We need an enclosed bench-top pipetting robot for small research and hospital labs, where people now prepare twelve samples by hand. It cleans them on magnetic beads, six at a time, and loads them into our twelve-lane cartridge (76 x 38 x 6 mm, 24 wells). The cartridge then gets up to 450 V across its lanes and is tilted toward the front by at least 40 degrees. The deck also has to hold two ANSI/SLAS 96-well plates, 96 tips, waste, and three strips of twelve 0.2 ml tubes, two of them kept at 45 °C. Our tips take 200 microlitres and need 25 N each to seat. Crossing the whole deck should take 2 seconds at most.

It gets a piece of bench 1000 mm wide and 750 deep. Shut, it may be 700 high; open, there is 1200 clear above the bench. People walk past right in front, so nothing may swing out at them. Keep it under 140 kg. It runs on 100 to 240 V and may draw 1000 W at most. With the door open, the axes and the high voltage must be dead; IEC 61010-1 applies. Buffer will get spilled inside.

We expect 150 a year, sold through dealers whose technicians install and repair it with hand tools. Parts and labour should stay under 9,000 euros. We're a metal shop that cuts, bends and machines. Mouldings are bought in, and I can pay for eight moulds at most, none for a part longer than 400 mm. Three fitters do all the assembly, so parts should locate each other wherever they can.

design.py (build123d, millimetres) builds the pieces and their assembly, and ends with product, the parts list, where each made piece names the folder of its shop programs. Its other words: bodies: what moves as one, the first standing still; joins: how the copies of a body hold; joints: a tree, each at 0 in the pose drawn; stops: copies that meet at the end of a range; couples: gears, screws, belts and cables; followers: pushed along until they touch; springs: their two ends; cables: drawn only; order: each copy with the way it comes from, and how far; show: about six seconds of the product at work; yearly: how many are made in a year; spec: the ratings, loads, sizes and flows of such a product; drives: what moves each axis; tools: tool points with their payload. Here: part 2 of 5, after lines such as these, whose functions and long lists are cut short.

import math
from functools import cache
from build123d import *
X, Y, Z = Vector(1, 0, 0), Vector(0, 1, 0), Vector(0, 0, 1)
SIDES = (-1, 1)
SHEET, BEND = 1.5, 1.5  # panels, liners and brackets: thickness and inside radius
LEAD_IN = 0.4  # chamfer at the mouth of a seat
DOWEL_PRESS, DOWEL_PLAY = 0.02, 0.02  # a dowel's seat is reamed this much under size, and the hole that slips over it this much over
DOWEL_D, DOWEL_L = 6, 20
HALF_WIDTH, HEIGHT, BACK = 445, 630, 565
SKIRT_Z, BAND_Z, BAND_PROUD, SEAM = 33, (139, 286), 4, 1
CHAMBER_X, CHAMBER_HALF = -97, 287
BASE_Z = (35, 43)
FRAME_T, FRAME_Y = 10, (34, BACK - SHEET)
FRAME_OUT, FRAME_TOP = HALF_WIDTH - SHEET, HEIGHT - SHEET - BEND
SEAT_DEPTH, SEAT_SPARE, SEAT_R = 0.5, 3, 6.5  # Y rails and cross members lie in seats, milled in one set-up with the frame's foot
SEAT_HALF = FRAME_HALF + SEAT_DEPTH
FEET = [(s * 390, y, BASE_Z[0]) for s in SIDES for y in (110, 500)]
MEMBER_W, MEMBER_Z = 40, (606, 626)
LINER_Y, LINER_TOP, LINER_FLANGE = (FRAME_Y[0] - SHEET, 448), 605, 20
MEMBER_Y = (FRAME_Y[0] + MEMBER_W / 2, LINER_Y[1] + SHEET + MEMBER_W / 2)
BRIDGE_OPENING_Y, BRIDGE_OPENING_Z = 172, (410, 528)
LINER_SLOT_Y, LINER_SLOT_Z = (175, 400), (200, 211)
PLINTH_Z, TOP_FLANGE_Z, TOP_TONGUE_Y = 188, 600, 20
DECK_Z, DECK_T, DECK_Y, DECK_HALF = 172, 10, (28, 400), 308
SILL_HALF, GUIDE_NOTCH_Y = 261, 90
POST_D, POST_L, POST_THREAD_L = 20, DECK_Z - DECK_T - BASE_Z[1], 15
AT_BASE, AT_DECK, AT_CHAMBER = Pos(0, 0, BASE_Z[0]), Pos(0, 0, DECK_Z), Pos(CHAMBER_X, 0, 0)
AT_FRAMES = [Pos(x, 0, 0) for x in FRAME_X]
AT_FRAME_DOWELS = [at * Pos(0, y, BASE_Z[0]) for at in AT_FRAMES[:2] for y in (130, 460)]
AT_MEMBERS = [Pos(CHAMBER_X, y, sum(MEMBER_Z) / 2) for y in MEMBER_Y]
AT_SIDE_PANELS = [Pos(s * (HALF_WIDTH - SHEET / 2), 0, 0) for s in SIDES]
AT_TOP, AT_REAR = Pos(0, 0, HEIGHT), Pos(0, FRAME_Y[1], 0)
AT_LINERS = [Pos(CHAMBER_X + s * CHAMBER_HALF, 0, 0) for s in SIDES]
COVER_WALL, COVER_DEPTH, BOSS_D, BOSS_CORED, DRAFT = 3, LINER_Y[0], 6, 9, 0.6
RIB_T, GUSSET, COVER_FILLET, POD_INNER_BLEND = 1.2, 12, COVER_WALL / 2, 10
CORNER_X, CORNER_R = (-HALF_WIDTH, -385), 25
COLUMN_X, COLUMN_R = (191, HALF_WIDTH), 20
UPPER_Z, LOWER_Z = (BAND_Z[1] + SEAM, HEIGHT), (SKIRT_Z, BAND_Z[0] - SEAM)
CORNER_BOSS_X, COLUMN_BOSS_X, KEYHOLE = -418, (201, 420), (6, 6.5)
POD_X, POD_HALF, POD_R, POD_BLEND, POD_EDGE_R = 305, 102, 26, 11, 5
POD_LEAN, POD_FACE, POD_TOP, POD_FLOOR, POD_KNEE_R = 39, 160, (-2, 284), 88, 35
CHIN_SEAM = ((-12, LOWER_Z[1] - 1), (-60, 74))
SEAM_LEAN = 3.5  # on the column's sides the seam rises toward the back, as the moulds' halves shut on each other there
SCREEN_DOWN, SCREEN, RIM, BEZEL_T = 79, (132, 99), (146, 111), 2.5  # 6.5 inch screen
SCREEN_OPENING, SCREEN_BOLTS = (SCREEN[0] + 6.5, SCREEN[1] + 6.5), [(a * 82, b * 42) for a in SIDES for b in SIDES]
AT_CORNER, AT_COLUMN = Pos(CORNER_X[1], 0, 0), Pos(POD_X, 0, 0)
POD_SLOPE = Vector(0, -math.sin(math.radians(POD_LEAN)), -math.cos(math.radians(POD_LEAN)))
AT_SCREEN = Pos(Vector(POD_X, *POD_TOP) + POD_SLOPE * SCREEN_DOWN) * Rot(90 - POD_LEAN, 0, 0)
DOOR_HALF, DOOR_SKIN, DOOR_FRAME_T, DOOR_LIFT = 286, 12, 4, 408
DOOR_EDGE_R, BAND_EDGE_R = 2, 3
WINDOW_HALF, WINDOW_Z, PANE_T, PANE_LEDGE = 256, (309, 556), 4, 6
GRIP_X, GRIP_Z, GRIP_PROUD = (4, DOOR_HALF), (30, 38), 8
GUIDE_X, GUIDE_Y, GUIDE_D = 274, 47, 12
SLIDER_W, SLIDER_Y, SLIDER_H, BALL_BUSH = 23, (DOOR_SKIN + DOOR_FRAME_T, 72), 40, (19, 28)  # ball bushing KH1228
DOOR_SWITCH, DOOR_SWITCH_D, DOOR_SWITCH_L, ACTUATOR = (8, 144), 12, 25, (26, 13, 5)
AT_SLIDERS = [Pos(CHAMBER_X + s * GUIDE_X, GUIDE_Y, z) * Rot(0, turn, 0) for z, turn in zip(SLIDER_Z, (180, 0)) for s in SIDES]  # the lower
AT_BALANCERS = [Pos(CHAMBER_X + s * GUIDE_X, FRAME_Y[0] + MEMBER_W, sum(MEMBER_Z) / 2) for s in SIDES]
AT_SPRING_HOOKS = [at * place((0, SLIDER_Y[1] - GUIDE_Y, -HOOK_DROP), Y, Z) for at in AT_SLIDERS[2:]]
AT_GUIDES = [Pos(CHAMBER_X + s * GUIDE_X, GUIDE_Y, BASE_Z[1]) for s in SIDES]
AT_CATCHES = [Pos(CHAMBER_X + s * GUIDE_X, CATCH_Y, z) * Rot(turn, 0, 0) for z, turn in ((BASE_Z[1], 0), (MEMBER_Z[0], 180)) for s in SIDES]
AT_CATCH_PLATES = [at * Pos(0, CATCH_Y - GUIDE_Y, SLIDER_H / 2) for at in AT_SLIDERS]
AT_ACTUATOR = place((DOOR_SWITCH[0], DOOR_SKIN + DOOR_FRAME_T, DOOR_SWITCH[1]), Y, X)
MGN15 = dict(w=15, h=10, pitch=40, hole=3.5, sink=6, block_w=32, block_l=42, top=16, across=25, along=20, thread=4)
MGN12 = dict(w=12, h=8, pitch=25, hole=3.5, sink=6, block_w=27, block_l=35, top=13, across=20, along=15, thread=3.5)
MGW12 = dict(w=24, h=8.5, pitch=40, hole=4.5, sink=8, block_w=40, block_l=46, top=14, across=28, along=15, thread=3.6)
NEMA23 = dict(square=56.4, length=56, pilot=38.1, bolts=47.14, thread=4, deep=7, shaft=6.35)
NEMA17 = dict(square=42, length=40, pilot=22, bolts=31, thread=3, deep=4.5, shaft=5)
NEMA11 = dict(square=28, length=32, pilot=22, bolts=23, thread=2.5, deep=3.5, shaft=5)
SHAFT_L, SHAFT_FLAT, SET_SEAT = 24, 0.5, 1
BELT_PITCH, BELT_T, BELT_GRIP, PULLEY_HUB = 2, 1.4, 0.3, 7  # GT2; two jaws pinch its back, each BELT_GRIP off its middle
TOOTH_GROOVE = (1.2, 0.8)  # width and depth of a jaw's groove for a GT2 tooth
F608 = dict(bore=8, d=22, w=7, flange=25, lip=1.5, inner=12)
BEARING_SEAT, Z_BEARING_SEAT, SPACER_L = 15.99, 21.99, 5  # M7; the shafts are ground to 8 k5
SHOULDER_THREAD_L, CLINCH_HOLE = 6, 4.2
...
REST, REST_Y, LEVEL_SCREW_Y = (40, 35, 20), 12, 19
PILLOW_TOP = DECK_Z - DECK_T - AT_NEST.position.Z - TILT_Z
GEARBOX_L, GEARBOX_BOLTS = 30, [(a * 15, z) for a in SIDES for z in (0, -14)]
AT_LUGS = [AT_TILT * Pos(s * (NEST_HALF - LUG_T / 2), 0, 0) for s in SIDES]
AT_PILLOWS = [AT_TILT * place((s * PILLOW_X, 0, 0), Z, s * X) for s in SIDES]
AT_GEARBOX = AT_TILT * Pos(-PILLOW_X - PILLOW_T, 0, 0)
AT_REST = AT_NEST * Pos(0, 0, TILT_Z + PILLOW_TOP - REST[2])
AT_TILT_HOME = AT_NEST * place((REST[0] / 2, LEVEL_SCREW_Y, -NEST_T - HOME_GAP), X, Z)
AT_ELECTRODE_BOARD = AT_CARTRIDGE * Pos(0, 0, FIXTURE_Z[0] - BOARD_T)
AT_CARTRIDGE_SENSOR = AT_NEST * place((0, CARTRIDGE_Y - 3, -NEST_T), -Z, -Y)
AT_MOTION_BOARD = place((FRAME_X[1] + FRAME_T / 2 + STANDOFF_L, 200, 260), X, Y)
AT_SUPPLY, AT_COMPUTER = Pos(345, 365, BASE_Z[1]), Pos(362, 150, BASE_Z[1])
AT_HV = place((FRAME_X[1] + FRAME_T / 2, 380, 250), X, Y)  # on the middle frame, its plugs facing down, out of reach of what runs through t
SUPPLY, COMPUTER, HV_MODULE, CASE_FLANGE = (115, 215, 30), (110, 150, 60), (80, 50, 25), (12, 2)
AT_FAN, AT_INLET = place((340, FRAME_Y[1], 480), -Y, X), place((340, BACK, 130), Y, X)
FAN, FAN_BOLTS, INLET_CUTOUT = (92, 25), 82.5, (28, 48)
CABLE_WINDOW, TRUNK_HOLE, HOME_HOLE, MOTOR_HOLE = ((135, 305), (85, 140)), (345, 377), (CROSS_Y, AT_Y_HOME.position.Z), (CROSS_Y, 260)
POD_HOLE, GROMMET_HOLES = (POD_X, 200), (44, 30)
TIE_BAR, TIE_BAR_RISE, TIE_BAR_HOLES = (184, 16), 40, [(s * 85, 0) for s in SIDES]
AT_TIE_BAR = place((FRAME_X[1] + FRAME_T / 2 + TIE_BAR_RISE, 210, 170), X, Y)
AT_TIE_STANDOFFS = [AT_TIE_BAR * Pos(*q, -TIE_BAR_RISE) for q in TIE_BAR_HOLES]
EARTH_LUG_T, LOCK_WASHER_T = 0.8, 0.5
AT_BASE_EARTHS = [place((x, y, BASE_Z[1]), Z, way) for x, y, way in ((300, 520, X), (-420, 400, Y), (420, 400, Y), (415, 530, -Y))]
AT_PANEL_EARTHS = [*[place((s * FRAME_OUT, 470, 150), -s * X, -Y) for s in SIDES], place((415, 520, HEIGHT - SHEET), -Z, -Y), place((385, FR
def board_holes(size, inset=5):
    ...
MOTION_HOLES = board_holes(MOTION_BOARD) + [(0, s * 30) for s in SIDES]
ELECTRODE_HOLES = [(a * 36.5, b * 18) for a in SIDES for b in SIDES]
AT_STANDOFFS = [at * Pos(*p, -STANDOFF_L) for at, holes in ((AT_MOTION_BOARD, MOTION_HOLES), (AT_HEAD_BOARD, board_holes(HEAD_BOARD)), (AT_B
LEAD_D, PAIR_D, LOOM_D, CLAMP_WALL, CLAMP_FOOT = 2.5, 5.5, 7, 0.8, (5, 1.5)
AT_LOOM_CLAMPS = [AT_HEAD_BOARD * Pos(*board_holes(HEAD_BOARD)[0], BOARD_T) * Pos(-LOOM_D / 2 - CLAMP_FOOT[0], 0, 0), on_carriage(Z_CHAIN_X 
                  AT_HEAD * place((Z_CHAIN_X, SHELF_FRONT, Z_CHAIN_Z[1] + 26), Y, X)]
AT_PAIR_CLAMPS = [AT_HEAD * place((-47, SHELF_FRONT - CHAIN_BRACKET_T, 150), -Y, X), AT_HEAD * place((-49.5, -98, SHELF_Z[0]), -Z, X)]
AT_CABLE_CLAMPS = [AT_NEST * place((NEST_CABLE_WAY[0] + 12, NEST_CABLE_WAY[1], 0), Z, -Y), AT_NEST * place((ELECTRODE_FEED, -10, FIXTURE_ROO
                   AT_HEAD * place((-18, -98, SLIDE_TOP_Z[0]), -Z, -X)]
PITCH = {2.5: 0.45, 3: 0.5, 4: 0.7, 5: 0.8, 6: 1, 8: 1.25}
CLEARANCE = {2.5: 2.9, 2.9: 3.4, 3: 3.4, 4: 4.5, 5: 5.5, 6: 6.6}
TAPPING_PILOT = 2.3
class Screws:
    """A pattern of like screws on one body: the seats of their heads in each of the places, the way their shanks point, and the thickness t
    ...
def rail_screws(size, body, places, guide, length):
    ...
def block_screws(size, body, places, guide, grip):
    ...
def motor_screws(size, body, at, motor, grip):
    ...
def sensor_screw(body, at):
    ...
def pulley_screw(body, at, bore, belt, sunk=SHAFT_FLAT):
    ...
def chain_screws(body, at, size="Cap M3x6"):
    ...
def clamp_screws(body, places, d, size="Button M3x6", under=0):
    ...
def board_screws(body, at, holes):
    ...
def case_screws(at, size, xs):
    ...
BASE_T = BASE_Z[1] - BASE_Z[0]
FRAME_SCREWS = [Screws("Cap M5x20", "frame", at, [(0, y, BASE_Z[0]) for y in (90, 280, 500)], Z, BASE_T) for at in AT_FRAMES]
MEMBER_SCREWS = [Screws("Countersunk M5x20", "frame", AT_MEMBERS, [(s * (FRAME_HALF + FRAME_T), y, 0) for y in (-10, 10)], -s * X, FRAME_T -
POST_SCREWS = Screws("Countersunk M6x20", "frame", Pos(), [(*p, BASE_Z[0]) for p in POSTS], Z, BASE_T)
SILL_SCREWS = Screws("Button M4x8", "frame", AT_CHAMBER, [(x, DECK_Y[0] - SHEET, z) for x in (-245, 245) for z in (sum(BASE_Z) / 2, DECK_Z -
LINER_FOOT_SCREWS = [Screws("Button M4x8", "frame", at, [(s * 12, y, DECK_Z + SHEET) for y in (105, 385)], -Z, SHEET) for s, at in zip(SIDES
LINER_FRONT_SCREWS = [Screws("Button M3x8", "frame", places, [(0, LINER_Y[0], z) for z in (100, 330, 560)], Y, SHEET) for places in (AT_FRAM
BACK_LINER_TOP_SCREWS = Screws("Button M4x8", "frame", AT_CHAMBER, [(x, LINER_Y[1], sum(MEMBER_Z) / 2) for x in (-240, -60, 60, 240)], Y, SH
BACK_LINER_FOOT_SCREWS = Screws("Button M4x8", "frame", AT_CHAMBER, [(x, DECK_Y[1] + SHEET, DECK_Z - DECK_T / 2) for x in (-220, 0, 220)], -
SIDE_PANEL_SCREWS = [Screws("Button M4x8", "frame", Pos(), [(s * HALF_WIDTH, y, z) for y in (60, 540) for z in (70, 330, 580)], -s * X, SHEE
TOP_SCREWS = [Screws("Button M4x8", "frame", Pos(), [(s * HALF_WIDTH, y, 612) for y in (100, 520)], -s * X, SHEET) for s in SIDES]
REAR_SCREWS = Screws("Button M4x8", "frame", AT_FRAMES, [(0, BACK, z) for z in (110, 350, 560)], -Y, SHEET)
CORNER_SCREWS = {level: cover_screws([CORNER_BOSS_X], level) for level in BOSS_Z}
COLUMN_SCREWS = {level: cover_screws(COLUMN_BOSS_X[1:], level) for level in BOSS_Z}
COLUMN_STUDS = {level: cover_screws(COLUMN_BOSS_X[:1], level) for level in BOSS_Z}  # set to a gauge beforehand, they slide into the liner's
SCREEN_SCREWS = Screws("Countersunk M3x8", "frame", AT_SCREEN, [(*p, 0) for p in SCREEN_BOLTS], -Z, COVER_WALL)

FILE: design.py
DOOR_BACK = DOOR_SKIN + DOOR_FRAME_T
SKIN_SCREWS = {name: Screws("Tapping 2.9x13", "door", AT_CHAMBER, [(x, DOOR_BACK, z) for x, z in points], -Y, DOOR_FRAME_T) for name, points in (
    ("panel", [(s * 272, z) for s in SIDES for z in (310, 460, 610)] + [(0, 297), (0, 610)]),
    ("band", [(x, z) for x in (-245, 0, 245) for z in (155, 270)]),
    ("apron", [(x, z) for x in (-245, 0, 245) for z in (58, 122)]))}
GRIP_SCREWS = Screws("Tapping 2.9x16", "door", AT_CHAMBER, [(x, DOOR_SKIN / 2, GRIP_Z[0]) for x in (30, 145, 260)], Z, GRIP_Z[1] - GRIP_Z[0])
SLIDER_SCREWS = Screws("Countersunk M4x16", "door", AT_SLIDERS, [(0, DOOR_SKIN - GUIDE_Y, s * 12) for s in SIDES], Y, DOOR_FRAME_T)
ACTUATOR_SCREWS = Screws("Button M3x8", "door", AT_ACTUATOR, [(s * 9, 0, ACTUATOR[2]) for s in SIDES], -Z, ACTUATOR[2])
BALANCER_SCREWS = Screws("Cap M4x12", "frame", AT_BALANCERS, [(s * 13, 3, 0) for s in SIDES], -Y, 3)

Y_RAIL_SCREWS = [rail_screws("Cap M3x12", "frame", at, MGN15, Y_RAIL_L) for at in AT_Y_RAILS]
Y_BLOCK_SCREWS = [block_screws("Cap M3x10", "bridge", places, MGN15, 6 + SHIM_T) for places in (AT_Y_BLOCKS[:2], AT_Y_BLOCKS[2:])]
Y_MOTOR_SCREWS = motor_screws("Cap M4x16", "frame", AT_Y_MOTOR, NEMA23, FRAME_T)
IDLER_PLATE_SCREWS = [Screws("Cap M4x12", "frame", at, [(0, s * IDLER_SCREW, IDLER_PLATE_T) for s in SIDES], -Z, IDLER_PLATE_T) for at in AT_IDLER_PLATES]
Y_PULLEY_SCREWS = pulley_screw("cross shaft", AT_Y_PULLEYS + [AT_Y_WHEEL], CROSS_D, Y_BELT_W, SET_SEAT)
Y_PINION_SCREW = pulley_screw("y rotor", AT_Y_PINION, NEMA23["shaft"], Y_BELT_W)
Y_HOME_SCREW = sensor_screw("frame", AT_Y_HOME)
BEAM_SCREWS = [Screws("Cap M5x20", "bridge", at, [(END_PLATE_T, 0, s * 35) for s in SIDES], -X, END_PLATE_T) for at in AT_END_PLATES]
JAW_SCREWS = Screws("Cap M4x20", "bridge", AT_JAWS[::2], [(0, s * JAW_SCREW, -JAW_T) for s in SIDES], Z, 2 * JAW_T)
X_RAIL_SCREWS = rail_screws("Cap M4x12", "bridge", AT_X_RAIL, MGW12, X_RAIL_L)
X_MOTOR_SCREWS = motor_screws("Cap M3x16", "bridge", AT_X_MOTOR, NEMA17, 12)
X_PULLEY_SCREW = pulley_screw("x rotor", AT_X_PULLEY, NEMA17["shaft"], X_BELT_W)
X_HOME_SCREW = sensor_screw("bridge", AT_X_HOME)
X_TRAY_SCREWS, Y_TRAY_SCREWS = [Screws("Button M4x8", body, at, [(s * (length / 2 - 25), SHEET, -13) for s in SIDES], -Y, SHEET)
                                for body, at, length in (("bridge", AT_X_TRAY, X_TRAY_L), ("frame", AT_Y_TRAY, Y_TRAY_L))]
X_CHAIN_SCREWS, Y_CHAIN_SCREWS = chain_screws("bridge", AT_X_CHAIN_FIXED), chain_screws("frame", AT_Y_CHAIN_FIXED)
X_CHAIN_HEAD_SCREWS, Y_CHAIN_BRIDGE_SCREWS = chain_screws("carriage", AT_X_CHAIN_MOVING), chain_screws("bridge", AT_Y_CHAIN_MOVING, "Cap M3x8")
BRIDGE_BOARD_SCREWS = board_screws("bridge", AT_BRIDGE_BOARD, board_holes(BRIDGE_BOARD))

X_BLOCK_SCREWS = block_screws("Cap M3x8", "carriage", AT_X_BLOCKS, MGW12, 5)
ANCHOR_SCREWS = Screws("Cap M3x16", "carriage", AT_BELT_ANCHOR, [(s * 19, CARRIAGE_Y[0], 6) for s in SIDES], Y, 8)
X_JAW_SCREWS = Screws("Cap M2.5x10", "carriage", AT_BELT_ANCHOR, [(s * 8, -11, -4) for s in SIDES], Z, 4 + BELT_GRIP)
Z_RAIL_SCREWS = rail_screws("Cap M3x10", "carriage", AT_Z_RAIL, MGN12, Z_RAIL_L)
Z_BLOCK_SCREWS = block_screws("Cap M3x10", "z slide", AT_Z_BLOCKS, MGN12, 7)
Z_PLATE_SCREWS = Screws("Cap M4x25", "carriage", AT_CHAIN_ARM, [(x, sum(CARRIAGE_Y) / 2, SHEET) for x in (-46, -15, 35, 58)], -Z, 12 + SHEET)
Z_MOTOR_SCREWS = motor_screws("Cap M3x12", "carriage", AT_Z_MOTOR, NEMA17, 8)
Z_PINION_SCREW = pulley_screw("z rotor", AT_Z_PINION, NEMA17["shaft"], X_BELT_W)
Z_PULLEY_SCREW = pulley_screw("z screw", AT_Z_PULLEY, F608["bore"], X_BELT_W)
BALL_NUT_SCREWS = Screws("Cap M4x12", "z slide", AT_BALL_NUT, [(*q, 5.5) for q in BALL_NUT_BOLTS], -Z, 5.5)
Z_HOME_SCREW, M_HOME_SCREW = sensor_screw("carriage", AT_Z_HOME), sensor_screw("z slide", AT_M_HOME)
SLIDE_SCREWS = [Screws("Cap M4x20", "z slide", AT_HEAD, [(x, sum(SLIDE_Y) / 2, z) for x in (-17, 17)], way, PLATE_T) for z, way in ((SHELF_Z[0], Z), (SLIDE_TOP_Z[1], -Z))]
PILLAR_SCREWS = [Screws("Cap M4x16", "z slide", AT_PILLARS, [(0, 0, SHELF_Z[0] - PILLAR_FOOT_Z)], Z, PLATE_T - PILLAR_SEAT[1]),
                 Screws("Cap M4x20", "z slide", AT_PILLARS, [(0, 0, SLIDE_TOP_Z[1] - PILLAR_FOOT_Z)], -Z, PLATE_T)]
BARREL_SCREWS = Screws("Cap M4x20", "z slide", AT_HEAD, [(s * BARREL_SCREW_X, NOZZLE_Y, SHELF_Z[1]) for s in SIDES], -Z, PLATE_T)
P_MOTOR_SCREWS = motor_screws("Cap M3x10", "z slide", AT_P_MOTOR, NEMA17, 6.5)
P_NUT_SCREWS = Screws("Cap M3x25", "ram", AT_P_NUT, [(s * LEAD_NUT_BOLT, 0, -RAM_T) for s in SIDES], Z, RAM_T)
COMB_SCREWS = Screws("Button M3x8", "ram", AT_HEAD, [(s * 30, NOZZLE_Y, RAM_Z[1] + COMB_T) for s in SIDES], -Z, COMB_T)
STRIPPER_SCREWS = Screws("Countersunk M3x8", "stripper", AT_STRIPPER_RODS, [(0, 0, STRIPPER_Z[0] - STRIPPER_Z[1])], Z, STRIPPER_Z[1] - STRIPPER_Z[0])
P_HOME_SCREW = sensor_screw("z slide", AT_P_HOME)
M_MOTOR_SCREWS = motor_screws("Cap M2.5x25", "z slide", AT_M_MOTOR, NEMA11, M_BLOCK_H)
M_BRACKET_SCREWS = Screws("Cap M4x20", "z slide", AT_HEAD, [(*q, SHELF_Z[1]) for q in M_BRACKET_BOLTS], -Z, PLATE_T)
M_NUT_SCREW = Screws("Set M3x4", "magnet", AT_M_NUT, [(M_NUT[0] / 2 - SHAFT_FLAT + 4, 0, M_NUT[1] / 2)], -X, 0)
YOKE_SCREWS = Screws("Button M3x6", "magnet", AT_M_SLIDE, [(s * 11, -M_SLIDE_T / 2 - SHEET, sum(M_BAR) / 2) for s in SIDES], Y, SHEET)
HOOD_SCREWS = [Screws("Button M3x8", "carriage", AT_HEAD, [(s * HOOD_HALF, sum(CARRIAGE_Y) / 2, z) for z in (-55, 70, 220)], -s * X, SHEET) for s in SIDES]
HEAD_BOARD_SCREWS = board_screws("carriage", AT_HEAD_BOARD, board_holes(HEAD_BOARD)[1:])
BOARD_CLAMP_SCREW, CARRIAGE_CLAMP_SCREW = clamp_screws("carriage", AT_LOOM_CLAMPS[0], LOOM_D, "Button M3x8", BOARD_T), clamp_screws("carriage", AT_LOOM_CLAMPS[1], LOOM_D, "Button M3x8")
Z_CHAIN_SCREWS = chain_screws("carriage", AT_Z_CHAIN_FIXED, "Cap M3x8")
BRACKET_FITTINGS = [chain_screws("z slide", AT_Z_CHAIN_MOVING), clamp_screws("z slide", AT_LOOM_CLAMPS[2], LOOM_D), clamp_screws("z slide", AT_PAIR_CLAMPS[0], PAIR_D)]
CHAIN_BRACKET_SCREWS = Screws("Cap M3x10", "z slide", AT_HEAD, [(x, SHELF_FRONT - CHAIN_BRACKET_T, sum(SHELF_Z) / 2) for x in CHAIN_BRACKET_X], Y, CHAIN_BRACKET_T)
SHELF_CLAMP_SCREW, TOP_CLAMP_SCREW = clamp_screws("z slide", AT_PAIR_CLAMPS[1], PAIR_D, "Button M3x8"), clamp_screws("z slide", AT_CABLE_CLAMPS[2], LEAD_D, "Button M3x8")

LOCATOR_SCREWS = Screws("Cap M3x12", "frame", AT_LOCATORS, [(s * 7, 0, 5.5) for s in SIDES], -Z, 5.5)
FENCE_SCREWS = Screws("Countersunk M3x10", "frame", AT_FENCES, [(0, s * 30, FENCE[2]) for s in SIDES], -Z, FENCE[2])
SHEATH_SCREWS = Screws("Countersunk M3x10", "frame", AT_SHEATHS, [(s * 33, 0, SHEATH_HOLDER[2]) for s in SIDES], -Z, SHEATH_HOLDER[2])
HANGER_SCREWS = Screws("Button M4x8", "frame", AT_BIN, [(a * 72, b * 15, BIN_SUNK - DECK_T - SHEET) for a in SIDES for b in SIDES], Z, SHEET)
TANK_SCREWS = Screws("Button M3x8", "frame", AT_TANK, [(s * 50, 0, BIN_T) for s in SIDES], -Z, BIN_T)
HEATER_SCREWS = Screws("Cap M4x16", "frame", AT_HEATER, [(s * 50, 26, -DECK_T) for s in SIDES], Z, DECK_T)
HEATER_TOP_SCREWS = Screws("Cap M3x25", "frame", AT_HEATER, [(s * HEATER_TOP_SCREW[0], HEATER_TOP_SCREW[1], HEATER[2] - 4) for s in SIDES], -Z, HEATER[2] - 4)
HEAT_BLOCK_SCREWS = Screws("Cap M3x16", "frame", AT_HEATER, [(s * HEAT_EAR_X, HEAT_BLOCK_Y, HEAT_EAR_Z[0]) for s in SIDES], Z, -HEAT_EAR_Z[0])
LID_SENSOR_SCREW, TILT_HOME_SCREW = sensor_screw("frame", AT_LID_SENSOR), sensor_screw("frame", AT_TILT_HOME)
CARTRIDGE_SENSOR_SCREW = sensor_screw("cradle", AT_CARTRIDGE_SENSOR)
PILLOW_SCREWS = Screws("Countersunk M4x20", "frame", AT_PILLOWS, [(PILLOW_T / 2, s * 16, PILLOW_TOP + DECK_T) for s in SIDES], -Z, DECK_T)
GEARBOX_SCREWS = Screws("Cap M3x16", "frame", AT_GEARBOX, [(PILLOW_T, y, z) for y, z in GEARBOX_BOLTS], -X, PILLOW_T)
REST_SCREWS = Screws("Cap M4x20", "frame", AT_REST, [(s * 11, REST_Y + REST[1] - 9, 6) for s in SIDES], Z, REST[2] - 6)
LEVEL_SCREW = Screws("Set M5x30", "frame", AT_NEST, [(0, LEVEL_SCREW_Y, -NEST_T - 30)], Z, 0)
LUG_SCREWS = Screws("Cap M4x20", "cradle", AT_LUGS, [(0, sum(LUG_Y) / 2 - TILT_Y + s * 7, -TILT_Z - 5) for s in SIDES], -Z, NEST_T - 5)
LUG_SET_SCREWS = Screws("Set M4x6", "cradle", AT_LUGS, [(0, 0, -TILT_D / 2 + SHAFT_FLAT - 6)], Z, 0)
HOUSING_SCREWS = Screws("Countersunk M3x10", "fixture", AT_NEST, [(s * 34, y, FIXTURE_ROOF) for s in SIDES for y in (-10, 16)], Z, FIXTURE_Z[1] - FIXTURE_ROOF)
NEST_CLAMP_SCREW, FIXTURE_CLAMP_SCREW = clamp_screws("cradle", AT_CABLE_CLAMPS[0], LEAD_D, "Button M3x8"), clamp_screws("fixture", AT_CABLE_CLAMPS[1], LEAD_D)
ELECTRODE_BOARD_SCREWS = Screws("Button M2.5x6", "fixture", AT_ELECTRODE_BOARD, [(*p, 0) for p in ELECTRODE_HOLES], Z, BOARD_T)

MOTION_BOARD_SCREWS = board_screws("frame", AT_MOTION_BOARD, MOTION_HOLES)
SUPPLY_SCREWS, COMPUTER_SCREWS, HV_SCREWS = case_screws(AT_SUPPLY, SUPPLY, (-30, 30)), case_screws(AT_COMPUTER, COMPUTER, (-40, 40)), case_screws(AT_HV, HV_MODULE, (0,))
TIE_BAR_SCREWS = Screws("Button M3x6", "frame", AT_TIE_BAR, [(*q, SHEET) for q in TIE_BAR_HOLES], -Z, SHEET)
FAN_SCREWS = Screws("Button M4x35", "frame", AT_FAN, [(*p, -SHEET) for p in square(FAN_BOLTS)], Z, SHEET)
EARTH_SCREW = Screws("Cap M4x8", "frame", AT_BASE_EARTHS, [(0, 0, LOCK_WASHER_T + EARTH_LUG_T)], -Z, LOCK_WASHER_T + EARTH_LUG_T)


# ---- Features that many pieces share
ADD, CUT = Mode.ADD, Mode.SUBTRACT
ON_END = (Align.CENTER, Align.CENTER, Align.MIN)


def about(half, middle=0):
    return middle - half, middle + half


def outline(corners):
    """A face from its corners: (u, v), or (u, v, radius) where the corner is rounded."""
    points, marks = [Vector(*c[:2]) for c in corners], []
    for k, (corner, p) in enumerate(zip(corners, points)):
        back, on = (points[k - 1] - p).normalized(), (points[(k + 1) % len(points)] - p).normalized()
        radius, half = corner[2] if len(corner) > 2 else 0, math.radians(back.get_angle(on)) / 2
        run = radius / math.tan(half)
        marks.append((p + back * run, p + (back + on).normalized() * (radius / math.sin(half) - radius), p + on * run) if radius else (p, p, p))
    arcs = [Edge.make_three_point_arc(*m) for m in marks if (m[0] - m[2]).length > 1e-6]
    lines = [Edge.make_line(a[2], b[0]) for a, b in zip(marks, marks[1:] + marks[:1]) if (a[2] - b[0]).length > 1e-6]
    return Face(Wire(arcs + lines))


def rectangle(us, vs, radius=0):
    return outline([(us[0], vs[0], radius), (us[1], vs[0], radius), (us[1], vs[1], radius), (us[0], vs[1], radius)])


def mirrored(half):
    """The corners of an outline that is symmetric in u, from those of its right half."""
    return half + [(-c[0], *c[1:]) for c in reversed(half)]


def folded(middle, t=SHEET, radius=BEND):
    """The section of a bent sheet along its middle line."""
    points = [Vector(*p) for p in middle]
    ways = [(b - a).normalized() for a, b in zip(points, points[1:])]
    sides = {1: [], -1: []}
    for p, before, after in zip(points, ways[:1] + ways, ways + ways[-1:]):
        normal, turn = Z.cross(before + after) / (1 + before.dot(after)), before.cross(after).Z
        for side, corners in sides.items():
            q = p + normal * (side * t / 2)
            corners.append((q.X, q.Y, 0 if abs(turn) < 1e-6 else radius + t * (side * turn < 0)))
    return outline(sides[1] + sides[-1][::-1])


def prism(sketches, axis, span, mode=ADD):
    """Extrudes sketches along an axis; they are drawn in (y, z) for X, (x, z) for Y and (x, y) for Z."""
    plane = Plane.YZ if axis == X else Plane.XZ if axis == Y else Plane.XY
    faces = [Pos(axis * span[0]) * (plane * s) for s in (sketches if isinstance(sketches, list) else [sketches])]
    extrude(faces, amount=span[1] - span[0], dir=axis, mode=mode)


def block(xs, ys, zs, mode=ADD, radius=0):
    prism(rectangle(xs, ys, radius), Z, zs, mode)


def rounds(points, way, d, length, mode=ADD):
    with Locations(*[Plane(Vector(p), z_dir=way) for p in points]):
        Cylinder(d / 2, length, align=ON_END, mode=mode)


def bores(points, way, d, depth):
    rounds(points, way, d, depth, CUT)


def seats(points, way, d, depth, both_ends=False):
    """Bores with a lead-in at the mouth."""
    far = [(d / 2, LEAD_IN - depth), (d / 2 + LEAD_IN, -depth)] if both_ends else [(d / 2, -depth)]
    sink(Pos(), [Location(Plane(Vector(p), z_dir=-way)) for p in points], [(d / 2 + LEAD_IN, 0), (d / 2, -LEAD_IN), *far])


def turned(profile, mode=ADD):
    """Revolves (radius, z) corners about z."""
    revolve(Plane.XZ * outline(profile), Axis.Z, mode=mode)


def shank(d, z0, z1, lead=LEAD_IN):
    """The corners of a pin with a lead-in at each end."""
    return [(0, z0), (d / 2 - lead, z0), (d / 2, z0 + lead), (d / 2, z1 - lead), (d / 2 - lead, z1), (0, z1)]


def slot(a, b, width):
    a, b = Vector(*a), Vector(*b)
    return Pos((a + b) / 2) * Rot(0, 0, math.degrees(math.atan2((b - a).Y, (b - a).X))) * rectangle(about(((b - a).length + width) / 2), about(width / 2), width / 2)


def motor_slots(motor, u, v, shift, width=None):
    """The slots for a motor's pilot and screws, in which it shifts that far either way."""
    middle, shift, width = Vector(u, v), Vector(*shift), width or CLEARANCE[motor["thread"]] + 0.5
    return [slot(middle + Vector(*q) - shift, middle + Vector(*q) + shift, w) for q, w in [((0, 0), motor["pilot"] + 0.5)] + [(q, width) for q in square(motor["bolts"])]]


def spot(here, there):
    """Where a place lies in the piece that stands here."""
    return (here.inverse() * there).position


def sink(here, places, profile):
    """Cuts a hole of that (radius, z) profile at each place."""
    tool = Solid.revolve(Plane.XZ * outline([(0, profile[0][1]), *profile, (0, profile[-1][1])]), 360, Axis.Z)
    with Locations(*[here.inverse() * at for at in places]):
        add(tool, mode=CUT)


def tap(here, places, d, depth, through=False, start=0):
    """Tapped holes below the places; a blind one is drilled three pitches deeper."""
    core, pitch = d - PITCH[d], PITCH[d]
    sink(here, places, [(d / 2, -start), (d / 2, -start - depth)] + ([] if through else [(core / 2, -start - depth), (core / 2, -start - depth - 3 * pitch)]))


def dowel_holes(here, places, d, start, end):
    """Holes along the dowels that stand at those places, with a lead-in where they begin."""
    lead = math.copysign(0.05 * d, end - start)
    sink(here, places, [(d / 2 + abs(lead), start), (d / 2, start + lead), (d / 2, end)])


def dowel_seats(here, places, d, plate):
    """Tight holes through a plate of that thickness, for dowels that reach out of it."""
    for at in places:
        mouth = here.inverse() * at * Pos(0, 0, DOWEL_REACH)
        seats([mouth.position], Plane(mouth).z_dir, d - DOWEL_PRESS, plate, both_ends=True)


def sheet_holes(here, places, d):
    """Holes through a sheet for what is clinched into it at those places."""
    sink(here, places, [(d / 2, 0), (d / 2, -SHEET)])


def tooth_grooves(length):
    """Grooves across a jaw of that length, from u = 0 on, that take a belt's teeth."""
    count = length // BELT_PITCH - 1
    return [rectangle((0, 15), about(TOOTH_GROOVE[0] / 2, (k - (count - 1) / 2) * BELT_PITCH), 0.5) for k in range(count)]


def screw_holes(here, clear=(), sunk=(), blind=(), through=()):
    """The holes that screw patterns need in the piece that stands here: clearance, counterbored, tapped blind and tapped through."""
    for s in (*clear, *sunk):
        r, head = CLEARANCE[s.d] / 2, 1.12 * s.d
        top = [(head, 0), (r, r - head)] if s.kind == "Countersunk" else [(s.d * 0.75 + 1, 6), (s.d * 0.75 + 1, 0), (r, 0)] if s in sunk else [(r, 0)]
        sink(here, s.seats, top + [(r, -s.grip)])
    for s in blind:
        depth = s.length - s.grip + 1
        if s.kind == "Tapping":
            sink(here, s.seats, [(TAPPING_PILOT / 2, -s.grip), (TAPPING_PILOT / 2, -s.grip - depth)])
        else:
            tap(here, s.seats, s.d, depth, start=s.grip)
    for s in through:
        tap(here, s.seats, s.d, 16, True, s.grip)

# ---- Frame
def make_base_plate():
    with BuildPart() as p:
        front, back = FRAME_Y
        tongue = about(SILL_HALF, CHAMBER_X)
        prism(outline([(-FRAME_OUT, front), (tongue[0], front), (tongue[0], DECK_Y[0]), (tongue[1], DECK_Y[0]), (tongue[1], front), (FRAME_OUT, front), (FRAME_OUT, back), (-FRAME_OUT, back)]), Z, (0, BASE_T))
        tap(AT_BASE, [Pos(f) * Rot(180, 0, 0) for f in FEET], 8, BASE_T, True)
        tap(AT_BASE, AT_CATCHES[:2], 4, BASE_T, True)
        tap(AT_BASE, AT_GUIDES, 8, BASE_T, True)
        dowel_holes(AT_BASE, AT_FRAME_DOWELS, DOWEL_D - DOWEL_PRESS, 0, BASE_T)
        screw_holes(AT_BASE, clear=[*FRAME_SCREWS, POST_SCREWS], blind=[SILL_SCREWS], through=[EARTH_SCREW, SUPPLY_SCREWS, COMPUTER_SCREWS])
    return p.part


def frame_plate(here, top, windows):
    prism(rectangle(FRAME_Y, (BASE_Z[1], top)), X, about(FRAME_T / 2))
    prism([rectangle(ys, zs, 15) for ys, zs in windows], X, about(FRAME_T), CUT)
    screw_holes(here, blind=[*FRAME_SCREWS, *LINER_FRONT_SCREWS, REAR_SCREWS])


def y_drive_seats(here, k):
    rail = rectangle(about(Y_RAIL_L / 2 + SEAT_SPARE, Y_RAIL_Y), about(MGN15["block_w"] / 2, BRIDGE_Z), SEAT_R)
    header = rectangle((0, MEMBER_Y[0] + MEMBER_W / 2 + SEAT_SPARE), (MEMBER_Z[0] - SEAT_SPARE, HEIGHT + SEAT_R), SEAT_R)
    member = rectangle(about(MEMBER_W / 2 + SEAT_SPARE, MEMBER_Y[1]), (MEMBER_Z[0] - SEAT_SPARE, HEIGHT + SEAT_R), SEAT_R)
    prism([rail, header, member], X, about(SEAT_DEPTH, -SIDES[k] * FRAME_T / 2), CUT)
    seats([(-SIDES[k] * FRAME_T / 2, CROSS_Y, CROSS_Z)], SIDES[k] * X, BEARING_SEAT, FRAME_T)
    tap(here, AT_Y_BUFFERS[2 * k:2 * k + 2], 4, FRAME_T, True)
    dowel_holes(here, AT_FRAME_DOWELS[2 * k:2 * k + 2], DOWEL_D + DOWEL_PLAY, BASE_T, DOWEL_L + 2)
    dowel_holes(here, AT_RAIL_PINS[2 * k:2 * k + 2], RAIL_PIN[0] - DOWEL_PRESS, FRAME_T - SEAT_DEPTH, 0)
    screw_holes(here, clear=[MEMBER_SCREWS[k]], through=[Y_RAIL_SCREWS[k], IDLER_PLATE_SCREWS[k]])


def make_left_frame():
    here = AT_FRAMES[0]
    with BuildPart() as p:
        frame_plate(here, FRAME_TOP, [((100, 270), (100, 250)), ((330, 500), (100, 250))])
        y_drive_seats(here, 0)
        screw_holes(here, through=[SIDE_PANEL_SCREWS[0], TOP_SCREWS[0]])
    return p.part


def make_middle_frame():
    here, motor_z = AT_FRAMES[1], CROSS_Z - Y_MOTOR_DROP
    with BuildPart() as p:
        frame_plate(here, HEIGHT - SHEET, [CABLE_WINDOW])
        y_drive_seats(here, 1)
        # The Y motor shifts in wide holes to tension the reduction belt.
        bores([(-FRAME_T, CROSS_Y, motor_z)], X, 40, 2 * FRAME_T)
        bores([(-FRAME_T, CROSS_Y + y, motor_z + z) for y, z in square(NEMA23["bolts"])], X, 5.2, 2 * FRAME_T)
        bores([(-FRAME_T, *q) for q in (TRUNK_HOLE, HOME_HOLE, MOTOR_HOLE)], X, GROMMET_HOLES[0], 2 * FRAME_T)
        tap(here, AT_STANDOFFS[:len(MOTION_HOLES)] + AT_TIE_STANDOFFS, 3, FRAME_T, True)
        screw_holes(here, through=[Y_HOME_SCREW, Y_TRAY_SCREWS, HV_SCREWS])
    return p.part


def make_right_frame():
    here = AT_FRAMES[2]
    with BuildPart() as p:
        frame_plate(here, FRAME_TOP, [((85, 515), (95, 570))])
        screw_holes(here, through=[SIDE_PANEL_SCREWS[1], TOP_SCREWS[1]])
    return p.part


def cross_member(here):
    block(about(SEAT_HALF), about(MEMBER_W / 2), about((MEMBER_Z[1] - MEMBER_Z[0]) / 2))
    screw_holes(here, blind=MEMBER_SCREWS)


def make_header():
    here = AT_MEMBERS[0]
    with BuildPart() as p:
        cross_member(here)
        seats([spot(here, at * Pos(0, 0, MEMBER_Z[1] - BASE_Z[1])) for at in AT_GUIDES], -Z, GUIDE_D + 0.2, MEMBER_Z[1] - MEMBER_Z[0])
        tap(here, AT_CATCHES[2:], 4, 7)
        screw_holes(here, blind=[BALANCER_SCREWS])
    return p.part


def make_rear_member():
    with BuildPart() as p:
        cross_member(AT_MEMBERS[1])
        screw_holes(AT_MEMBERS[1], blind=[BACK_LINER_TOP_SCREWS])
    return p.part


def make_deck_post():
    with BuildPart() as p:
        turned(shank(POST_D, 0, POST_L))
        tap(Pos(), [Rot(180, 0, 0), Pos(0, 0, POST_L)], 6, POST_THREAD_L)
    return p.part


# ---- Panels and liners
def make_side_panel():
    with BuildPart() as p:
        prism(rectangle((COVER_DEPTH + 0.5, BACK), (SKIRT_Z, TOP_FLANGE_Z - 0.5), 1), X, about(SHEET / 2))
        sheet_holes(AT_SIDE_PANELS[0], AT_PANEL_EARTHS[:1], 4)
        screw_holes(AT_SIDE_PANELS[0], clear=SIDE_PANEL_SCREWS[:1])
    return p.part


def make_top_panel():
    x, drop = HALF_WIDTH - SHEET / 2, TOP_FLANGE_Z - HEIGHT
    with BuildPart() as p:
        prism(folded([(-x, drop), (-x, -SHEET / 2), (x, -SHEET / 2), (x, drop)]), Y, (COVER_DEPTH + 0.5, BACK))
        block(about(DOOR_HALF, CHAMBER_X), (TOP_TONGUE_Y, FRAME_Y[0]), (-SHEET, 0))
        sheet_holes(AT_TOP, AT_PANEL_EARTHS[2:3], 4)
        screw_holes(AT_TOP, clear=TOP_SCREWS)
    return p.part


def make_rear_panel():
    fan, inlet = spot(AT_REAR, AT_FAN), spot(AT_REAR, AT_INLET)
    grille = [(k * 8, math.sqrt(42 ** 2 - (k * 8) ** 2)) for k in range(-4, 5)]
    with BuildPart() as p:
        prism(rectangle(about(FRAME_OUT - 0.2), (SKIRT_Z, HEIGHT - SHEET - 0.2), 3), Y, (0, SHEET))
        prism([slot((fan.X - half, fan.Z + z), (fan.X + half, fan.Z + z), 5) for z, half in grille], Y, (0, SHEET), CUT)
        prism([slot((x, 70), (x, 130), 5) for x in range(-100, 201, 15)], Y, (0, SHEET), CUT)
        prism(rectangle(about(INLET_CUTOUT[0] / 2, inlet.X), about(INLET_CUTOUT[1] / 2, inlet.Z)), Y, (0, SHEET), CUT)  # IEC 60320 C14 inlet module
        sheet_holes(AT_REAR, AT_PANEL_EARTHS[3:], 4)
        screw_holes(AT_REAR, clear=[REAR_SCREWS, FAN_SCREWS])
    return p.part


def liner(side):
    """A chamber wall that stands on the deck. Its front flange closes the frame and carries the covers."""
    k = side > 0
    here, web, flange = AT_LINERS[k], side * SHEET / 2, LINER_Y[0] + SHEET / 2
    edge = side * (FRAME_OUT - 0.2) - here.position.X
    prism(folded([(web, LINER_Y[1]), (web, flange), (edge, flange)]), Z, (BASE_Z[1] + 1, LINER_TOP))
    block(about(5), (GUIDE_NOTCH_Y - 2, LINER_Y[1]), (0, DECK_Z + 6), CUT)
    prism(folded([(web, DECK_Z + 10), (web, DECK_Z + SHEET / 2), (side * LINER_FLANGE, DECK_Z + SHEET / 2)]), Y, (GUIDE_NOTCH_Y + 2, LINER_Y[1]))
    prism(rectangle((BRIDGE_OPENING_Y, BACK), BRIDGE_OPENING_Z, 2), X, about(5), CUT)
    bores([(-5, Y_IDLER_Y, CROSS_Z + s * IDLER_SCREW) for s in SIDES], X, 6.5, 10)  # a key reaches the Y belt's tensioner
    screw_holes(here, clear=[LINER_FOOT_SCREWS[k], LINER_FRONT_SCREWS[k], *(COLUMN_SCREWS if k else CORNER_SCREWS).values()])


def make_left_liner():
    with BuildPart() as p:
        liner(-1)
    return p.part


def make_right_liner():
    with BuildPart() as p:
        liner(1)
        studs = [spot(AT_LINERS[1], seat) for pattern in COLUMN_STUDS.values() for seat in pattern.seats]
        prism([slot((q.X, q.Z), (q.X + KEYHOLE[0], q.Z), CLEARANCE[2.9]) for q in studs], Y, (0, FRAME_Y[0]), CUT)
        bores([q + X * KEYHOLE[0] for q in studs], -Y, KEYHOLE[1], SHEET)
        prism(rectangle(LINER_SLOT_Y, LINER_SLOT_Z, 1), X, about(5), CUT)
        bores([(POD_HOLE[0] - AT_LINERS[1].position.X, 0, POD_HOLE[1])], Y, GROMMET_HOLES[1], FRAME_Y[0])
    return p.part


def make_back_liner():
    wall, foot, step = LINER_Y[1] + SHEET / 2, DECK_Y[1] + SHEET / 2, PLINTH_Z - SHEET / 2
    with BuildPart() as p:
        prism(folded([(wall, MEMBER_Z[1]), (wall, step), (foot, step), (foot, DECK_Z - DECK_T - 1)]), X, about(CHAMBER_HALF - 0.5))
        screw_holes(AT_CHAMBER, clear=[BACK_LINER_TOP_SCREWS, BACK_LINER_FOOT_SCREWS])
    return p.part


def make_sill():
    with BuildPart() as p:
        prism(rectangle(about(SILL_HALF), (SKIRT_Z + 1, DECK_Z), 1), Y, (DECK_Y[0] - SHEET, DECK_Y[0]))
        bores([(DOOR_SWITCH[0] - CHAMBER_X, 0, DOOR_SWITCH[1])], Y, DOOR_SWITCH_D + 0.4, DECK_Y[0])
        screw_holes(AT_CHAMBER, clear=[SILL_SCREWS])
    return p.part


# ---- Front covers: mouldings that leave the core toward the front
def draft(y):
    """How far a wall has drawn in between the cover's back edge and that y."""
    return (COVER_DEPTH - y) * math.tan(math.radians(DRAFT))


def corner_plan(proud, inset):
    outer, front = CORNER_X[0] - CORNER_X[1] - proud / 2 + inset, inset - proud
    return outline([(-inset, COVER_DEPTH), (-inset - draft(front), front), (outer + draft(front), front, CORNER_R + proud / 2 - inset), (outer, COVER_DEPTH)])


def column_plan(proud, inset):
    inner, outer, front = COLUMN_X[0] - POD_X + inset, COLUMN_X[1] - POD_X + proud / 2 - inset, inset - proud
    return outline([(inner, COVER_DEPTH), (inner + draft(front), front), (outer - draft(front), front, COLUMN_R + proud / 2 - inset), (outer, COVER_DEPTH)])


def between(low, high):
    """Keeps what lies between two heights, with draft above and below."""
    prism(outline([(COVER_DEPTH, low), (-150, low + draft(-150)), (-150, high - draft(-150)), (COVER_DEPTH, high)]), X, about(150), Mode.INTERSECT)


def cover_body(plan, zs, proud, inset=0):
    with BuildPart() as p:
        prism(plan(proud, inset), Z, (0, HEIGHT + 10))
        between(zs[0] + inset, zs[1] - inset)
    return p.part


def cover_room(here, body, ends=(0, -1)):
    """The room within a cover, rounded where its floor, its roof and the wall beside the door meet the other walls."""
    with BuildPart() as p:
        add(body)
        rims = [e for end in ends for e in p.faces().sort_by(Axis.Z)[end].edges()]
        uprights = p.edges().filter_by(Axis.Z).filter_by_position(Axis.Y, -BAND_PROUD, COVER_DEPTH - 1)
        beside_door = min(uprights, key=lambda e: abs((here * Pos(e.center())).position.X - CHAMBER_X))
        fillet([e for e in rims if e.center().Y < COVER_DEPTH - 1] + [beside_door], COVER_FILLET)
    return p.part


def cover_ribs(plan, proud, tops):
    """Each boss is tied to the nearer side wall by a rib, and braced above and below by gussets."""
    front, walls = 0.3 - proud, plan(proud, 1).bounding_box()
    tip, root = RIB_T / 2, RIB_T / 2 + draft(front)
    with BuildPart() as p:
        for top in tops:
            wall = min(walls.min.X, walls.max.X, key=lambda x: abs(x - top.X))
            prism(outline([(COVER_DEPTH - 1, top.Z - tip), (COVER_DEPTH - 1, top.Z + tip), (front, top.Z + root), (front, top.Z - root)]), X, sorted((top.X, wall)))
        prism(plan(proud, 1), Z, (0, HEIGHT), Mode.INTERSECT)
        for top in tops:
            loft([Plane.XZ.offset(-y) * rectangle(about(half, top.X), about(reach, top.Z)) for y, half, reach in ((COVER_DEPTH - 2, tip, 2), (front, root, GUSSET))], ruled=True)
    return p.part


def cover_bosses(here, plan, screws, proud):
    end, tops = 0.5 - proud, [spot(here, seat) - Y * SHEET for pattern in screws for seat in pattern.seats]
    add(cover_ribs(plan, proud, tops))
    with Locations(*[Plane(top, z_dir=-Y) for top in tops]):
        Cone(BOSS_D / 2, BOSS_D / 2 + draft(end), COVER_DEPTH - end, align=ON_END)
    bores(tops, -Y, TAPPING_PILOT, BOSS_CORED)


def cover(here, plan, zs, proud, screws):
    """A shell that is open at the back, its top and bottom edges rounded."""
    with BuildPart() as p:
        add(cover_body(plan, zs, proud))
        rims = [e for end in (0, -1) for e in p.faces().sort_by(Axis.Z)[end].edges() if e.center().Y < COVER_DEPTH - 1]
        fillet([e for e in rims if abs((here * Pos(e.center())).position.X - CHAMBER_X) > CHAMBER_HALF + 3], BAND_EDGE_R if proud else 1.5)
        add(cover_room(here, cover_body(plan, zs, proud, COVER_WALL)), mode=CUT)
        cover_bosses(here, plan, screws, proud)
    return p.part


def make_upper_corner():
    return cover(AT_CORNER, corner_plan, UPPER_Z, 0, [CORNER_SCREWS["upper"]])


def make_corner_band():
    return cover(AT_CORNER, corner_plan, BAND_Z, BAND_PROUD, [CORNER_SCREWS["band"]])


def make_lower_corner():
    return cover(AT_CORNER, corner_plan, LOWER_Z, 0, [CORNER_SCREWS["lower"]])


def make_column_cover():
    return cover(AT_COLUMN, column_plan, UPPER_Z, 0, [COLUMN_STUDS["upper"], COLUMN_SCREWS["upper"]])


def pod_nose(inset, top):
    """The pod before its face is cut: upright sides, and an underside that falls back at 45 degrees."""
    foot = Vector(0, *POD_TOP) + POD_SLOPE * POD_FACE
    level, floor, half, tip = foot.Y + foot.Z + inset * math.sqrt(2), POD_FLOOR + inset, POD_HALF - inset, -130
    knee = floor + draft(level - floor)
    with BuildPart() as p:
        prism(outline([(COVER_DEPTH, top), (tip, top - draft(tip)), (tip, level - tip), (level - knee, knee, POD_KNEE_R - inset), (COVER_DEPTH, floor)]), X, about(150))
        prism(outline(mirrored([(half - draft(tip), tip), (half, COVER_DEPTH)])), Z, (0, HEIGHT), Mode.INTERSECT)
        fillet([e for e in p.edges() if abs(e.center().X) > 90 and tip + 1 < e.center().Y < COVER_DEPTH - 1 and e.center().Z < top - 3], POD_R - inset)
    return p.part


def before_face(inset):
    """All that lies ahead of the plane of the pod's sloping face."""
    top = Vector(0, *POD_TOP) - X.cross(-POD_SLOPE) * inset
    root, far = top - POD_SLOPE * 60, top + POD_SLOPE * 240
    return outline([(root.Y, root.Z), (far.Y, far.Z), (far.Y, HEIGHT), (root.Y, HEIGHT)])


def under_seam(gap):
    """All that lies behind and below the seam between pod and chin."""
    (y0, z0), (y1, z1), back = *CHIN_SEAM, COVER_DEPTH + 30
    rise = (back - y0) * math.tan(math.radians(SEAM_LEAN))
    return outline([(back, 0), (back, z0 + gap + rise), (y0, z0 + gap), (y1, z1 + gap), (y1, 0)])


def pod_body(proud, inset=0):
    """The column's front with the pod blended into it: its outside, or with an inset the room within."""
    top, front = BAND_Z[1] + 60, inset - proud
    with BuildPart() as p:
        prism(column_plan(proud, inset), Z, (0, top + 10))
        add(pod_nose(inset, top))
        fillet([e for e in p.edges().filter_by_position(Axis.Y, front, front) if abs(e.center().X) < POD_HALF + 1 and POD_FLOOR - 1 < e.center().Z < top - 1],
               POD_INNER_BLEND if inset else POD_BLEND)
        # The face is cut right through and its edge rounded; the column, put back, lets that edge run out in its front.
        prism(before_face(inset), X, about(150), CUT)
        face = max(p.faces(), key=lambda f: f.normal_at().dot(Plane(AT_SCREEN).z_dir))
        fillet([e for e in face.edges() if e.center().Y < front + 0.1], POD_EDGE_R - inset)
        prism(column_plan(proud, inset), Z, (0, top))
        between(SKIRT_Z + inset, BAND_Z[1] - inset)
        if proud and not inset:
            rim = p.faces().sort_by(Axis.Z)[-1].edges()
            fillet([e for e in rim if e.center().Y < COVER_DEPTH - 1 and e.center().X > COLUMN_X[0] - POD_X + 3], BAND_EDGE_R)
    return p.part


def pod_room(proud):
    """The room within the pod, which has a roof, or within the chin, which has a floor."""
    return cover_room(AT_COLUMN, pod_body(proud, COVER_WALL), ends=[-1 if proud else 0])


def pod_shell(proud, screws):
    with BuildPart() as p:
        add(pod_body(proud))
        add(pod_room(proud), mode=CUT)
        cover_bosses(AT_COLUMN, column_plan, screws, proud)
    return p.part


def pod_moulding():
    screen = AT_COLUMN.inverse() * AT_SCREEN
    with BuildPart() as p:
        add(pod_shell(BAND_PROUD, [COLUMN_STUDS["band"], COLUMN_SCREWS["band"]]))
        prism(under_seam(SEAM), X, about(150), CUT)
        extrude(screen * rectangle(about(SCREEN_OPENING[0] / 2), about(SCREEN_OPENING[1] / 2), 7), amount=-COVER_WALL - 1, dir=Plane(screen).z_dir, mode=CUT)
    return p.part


def make_pod():
    with BuildPart() as p:
        add(pod_moulding())
        screw_holes(AT_COLUMN, clear=[SCREEN_SCREWS])
    return p.part


def make_pod_chin():
    with BuildPart() as p:
        add(pod_shell(0, [COLUMN_STUDS["lower"], COLUMN_SCREWS["lower"]]))
        prism(under_seam(0), X, about(150), Mode.INTERSECT)
    return p.part


def make_bezel():
    half, high = POD_HALF - 7, SCREEN_DOWN - 4
    with BuildPart() as p:
        prism(outline(mirrored([(half, -high, POD_R - 5), (half, high - 2, 9), (half + 9.5, high - 2), (half + 9.5, high)])), Z, (0, BEZEL_T))
        block(about(RIM[0] / 2 + 0.2), about(RIM[1] / 2 + 0.2), (0, BEZEL_T), CUT, 9)
    return p.part


def make_screen_rim():
    with BuildPart() as p:
        block(about(RIM[0] / 2), about(RIM[1] / 2), (0, BEZEL_T + 0.5), radius=9)
        block(about(SCREEN[0] / 2 + 3), about(SCREEN[1] / 2 + 3), (-COVER_WALL, 0), radius=7)
        loft([Pos(0, 0, z) * rectangle(about(SCREEN[0] / 2 + grow), about(SCREEN[1] / 2 + grow), 4 + grow) for z, grow in ((-COVER_WALL, 0), (BEZEL_T + 0.5, 3.5))], ruled=True, mode=CUT)
    return p.part


# ---- Door
def door_skin(zs, proud, screws):
    with BuildPart() as p:
        edge = BAND_EDGE_R if proud else DOOR_EDGE_R
        prism(outline([(DOOR_SKIN, zs[0]), (-proud, zs[0], edge), (-proud, zs[1], edge), (DOOR_SKIN, zs[1])]), X, about(DOOR_HALF))
        screw_holes(AT_CHAMBER, blind=[screws])
    return p.part


def window(inset):
    return rectangle(about(WINDOW_HALF - inset), (WINDOW_Z[0] + inset, WINDOW_Z[1] - inset), 3.5)


def make_door_panel():
    with BuildPart() as p:
        add(door_skin(UPPER_Z, 0, SKIN_SCREWS["panel"]))
        prism(window(0), Y, (0, PANE_T), CUT)
        prism(window(PANE_LEDGE), Y, (0, DOOR_SKIN), CUT)
    return p.part


def make_door_band():
    return door_skin(BAND_Z, BAND_PROUD, SKIN_SCREWS["band"])


def make_door_apron():
    with BuildPart() as p:
        add(door_skin(LOWER_Z, 0, SKIN_SCREWS["apron"]))
        prism(rectangle((GRIP_X[0] - 4, 2 * DOOR_HALF), (0, GRIP_Z[1]), 3.5), Y, (0, DOOR_SKIN), CUT)
        screw_holes(AT_CHAMBER, blind=[GRIP_SCREWS])
    return p.part


def make_door_grip():
    with BuildPart() as p:
        prism(outline([(GRIP_X[0], DOOR_SKIN), (GRIP_X[0], -GRIP_PROUD, 6), (GRIP_X[1], -GRIP_PROUD, 6), (GRIP_X[1], DOOR_SKIN)]), Z, GRIP_Z)
        screw_holes(AT_CHAMBER, clear=[GRIP_SCREWS])
    return p.part


def make_window():
    with BuildPart() as p:
        prism(window(0.4), Y, (0, PANE_T))
    return p.part


def make_door_frame():
    with BuildPart() as p:
        prism(rectangle(about(DOOR_HALF - 1), (GRIP_Z[1] + 2, HEIGHT - 4), 3), Y, (DOOR_SKIN, DOOR_BACK))
        prism(window(PANE_LEDGE - 1), Y, (DOOR_SKIN, DOOR_BACK), CUT)
        screw_holes(AT_CHAMBER, clear=[*SKIN_SCREWS.values(), SLIDER_SCREWS], through=[ACTUATOR_SCREWS])
    return p.part


def make_door_slider():
    with BuildPart() as p:
        block(about(SLIDER_W / 2), [y - GUIDE_Y for y in SLIDER_Y], about(SLIDER_H / 2))
        seats([(0, 0, SLIDER_H / 2)], -Z, BALL_BUSH[0], SLIDER_H)
        tap(AT_SLIDERS[0], AT_CATCH_PLATES[:1], 4, 7)
        tap(AT_SLIDERS[2], AT_SPRING_HOOKS[:1], 3, SHOULDER_THREAD_L + 1)
        screw_holes(AT_SLIDERS[0], blind=[SLIDER_SCREWS])
    return p.part


# ---- Y drive and bridge
def make_cross_shaft():
    with BuildPart() as p:
        rounds([(0, 0, 0)], Z, CROSS_D, CROSS_X[1] - CROSS_X[0])
        bores([(CROSS_D / 2, 0, spot(AT_CROSS_SHAFT, seat).Z) for seat in Y_PULLEY_SCREWS.seats], -X, 3.2, SET_SEAT)  # seats for the set screws
    return p.part


def make_idler_plate():
    with BuildPart() as p:
        block(about(12), about(28), (0, IDLER_PLATE_T), radius=3)
        prism([slot((-TAKE_UP, s * IDLER_SCREW), (TAKE_UP, s * IDLER_SCREW), CLEARANCE[4] + 0.5) for s in SIDES], Z, (0, IDLER_PLATE_T), CUT)
        bores([(0, 0, 0)], Z, 5, IDLER_PLATE_T)
    return p.part


def make_beam():
    motor = spot(AT_BRIDGE, AT_X_MOTOR)
    with BuildPart() as p:
        block(about(BEAM_HALF), (0, BEAM_T), about(BEAM_H / 2))
        # The X motor slides along the beam to tension its belt
        prism(motor_slots(NEMA17, motor.X, motor.Z, (1.5, 0)), Y, (0, BEAM_T), CUT)
        prism(motor_slots(NEMA17, motor.X, motor.Z, (1.5, 0), 6.5)[1:], Y, (0, BEAM_T - X_MOTOR_SCREWS.grip), CUT)
        tap(AT_BRIDGE, AT_X_BUFFERS, 4, 7)
        tap(AT_BRIDGE, [AT_X_IDLER], 5, 7)
        dowel_holes(AT_BRIDGE, AT_BEAM_DOWELS, DOWEL_D + DOWEL_PLAY, END_PLATE_T, DOWEL_L + 2)
        screw_holes(AT_BRIDGE, blind=[*BEAM_SCREWS, X_RAIL_SCREWS, X_HOME_SCREW, X_TRAY_SCREWS, Y_CHAIN_BRIDGE_SCREWS])
    return p.part


def make_end_plate():
    with BuildPart() as p:
        prism(outline(mirrored([(20, -BEAM_H / 2), (END_PLATE_L / 2, -20, 5), (END_PLATE_L / 2, 20, 5), (20, BEAM_H / 2)])), X, (0, END_PLATE_T))
        dowel_holes(AT_END_PLATES[1], [AT_Y_FLAG, *AT_REST_PINS[2:]], DOWEL_D - DOWEL_PRESS, END_PLATE_T, 0)
        dowel_holes(AT_END_PLATES[1], AT_BEAM_DOWELS[2:], DOWEL_D - DOWEL_PRESS, 0, END_PLATE_T)
        screw_holes(AT_END_PLATES[0], clear=BEAM_SCREWS[:1], sunk=Y_BLOCK_SCREWS[:1], blind=[JAW_SCREWS])
    return p.part
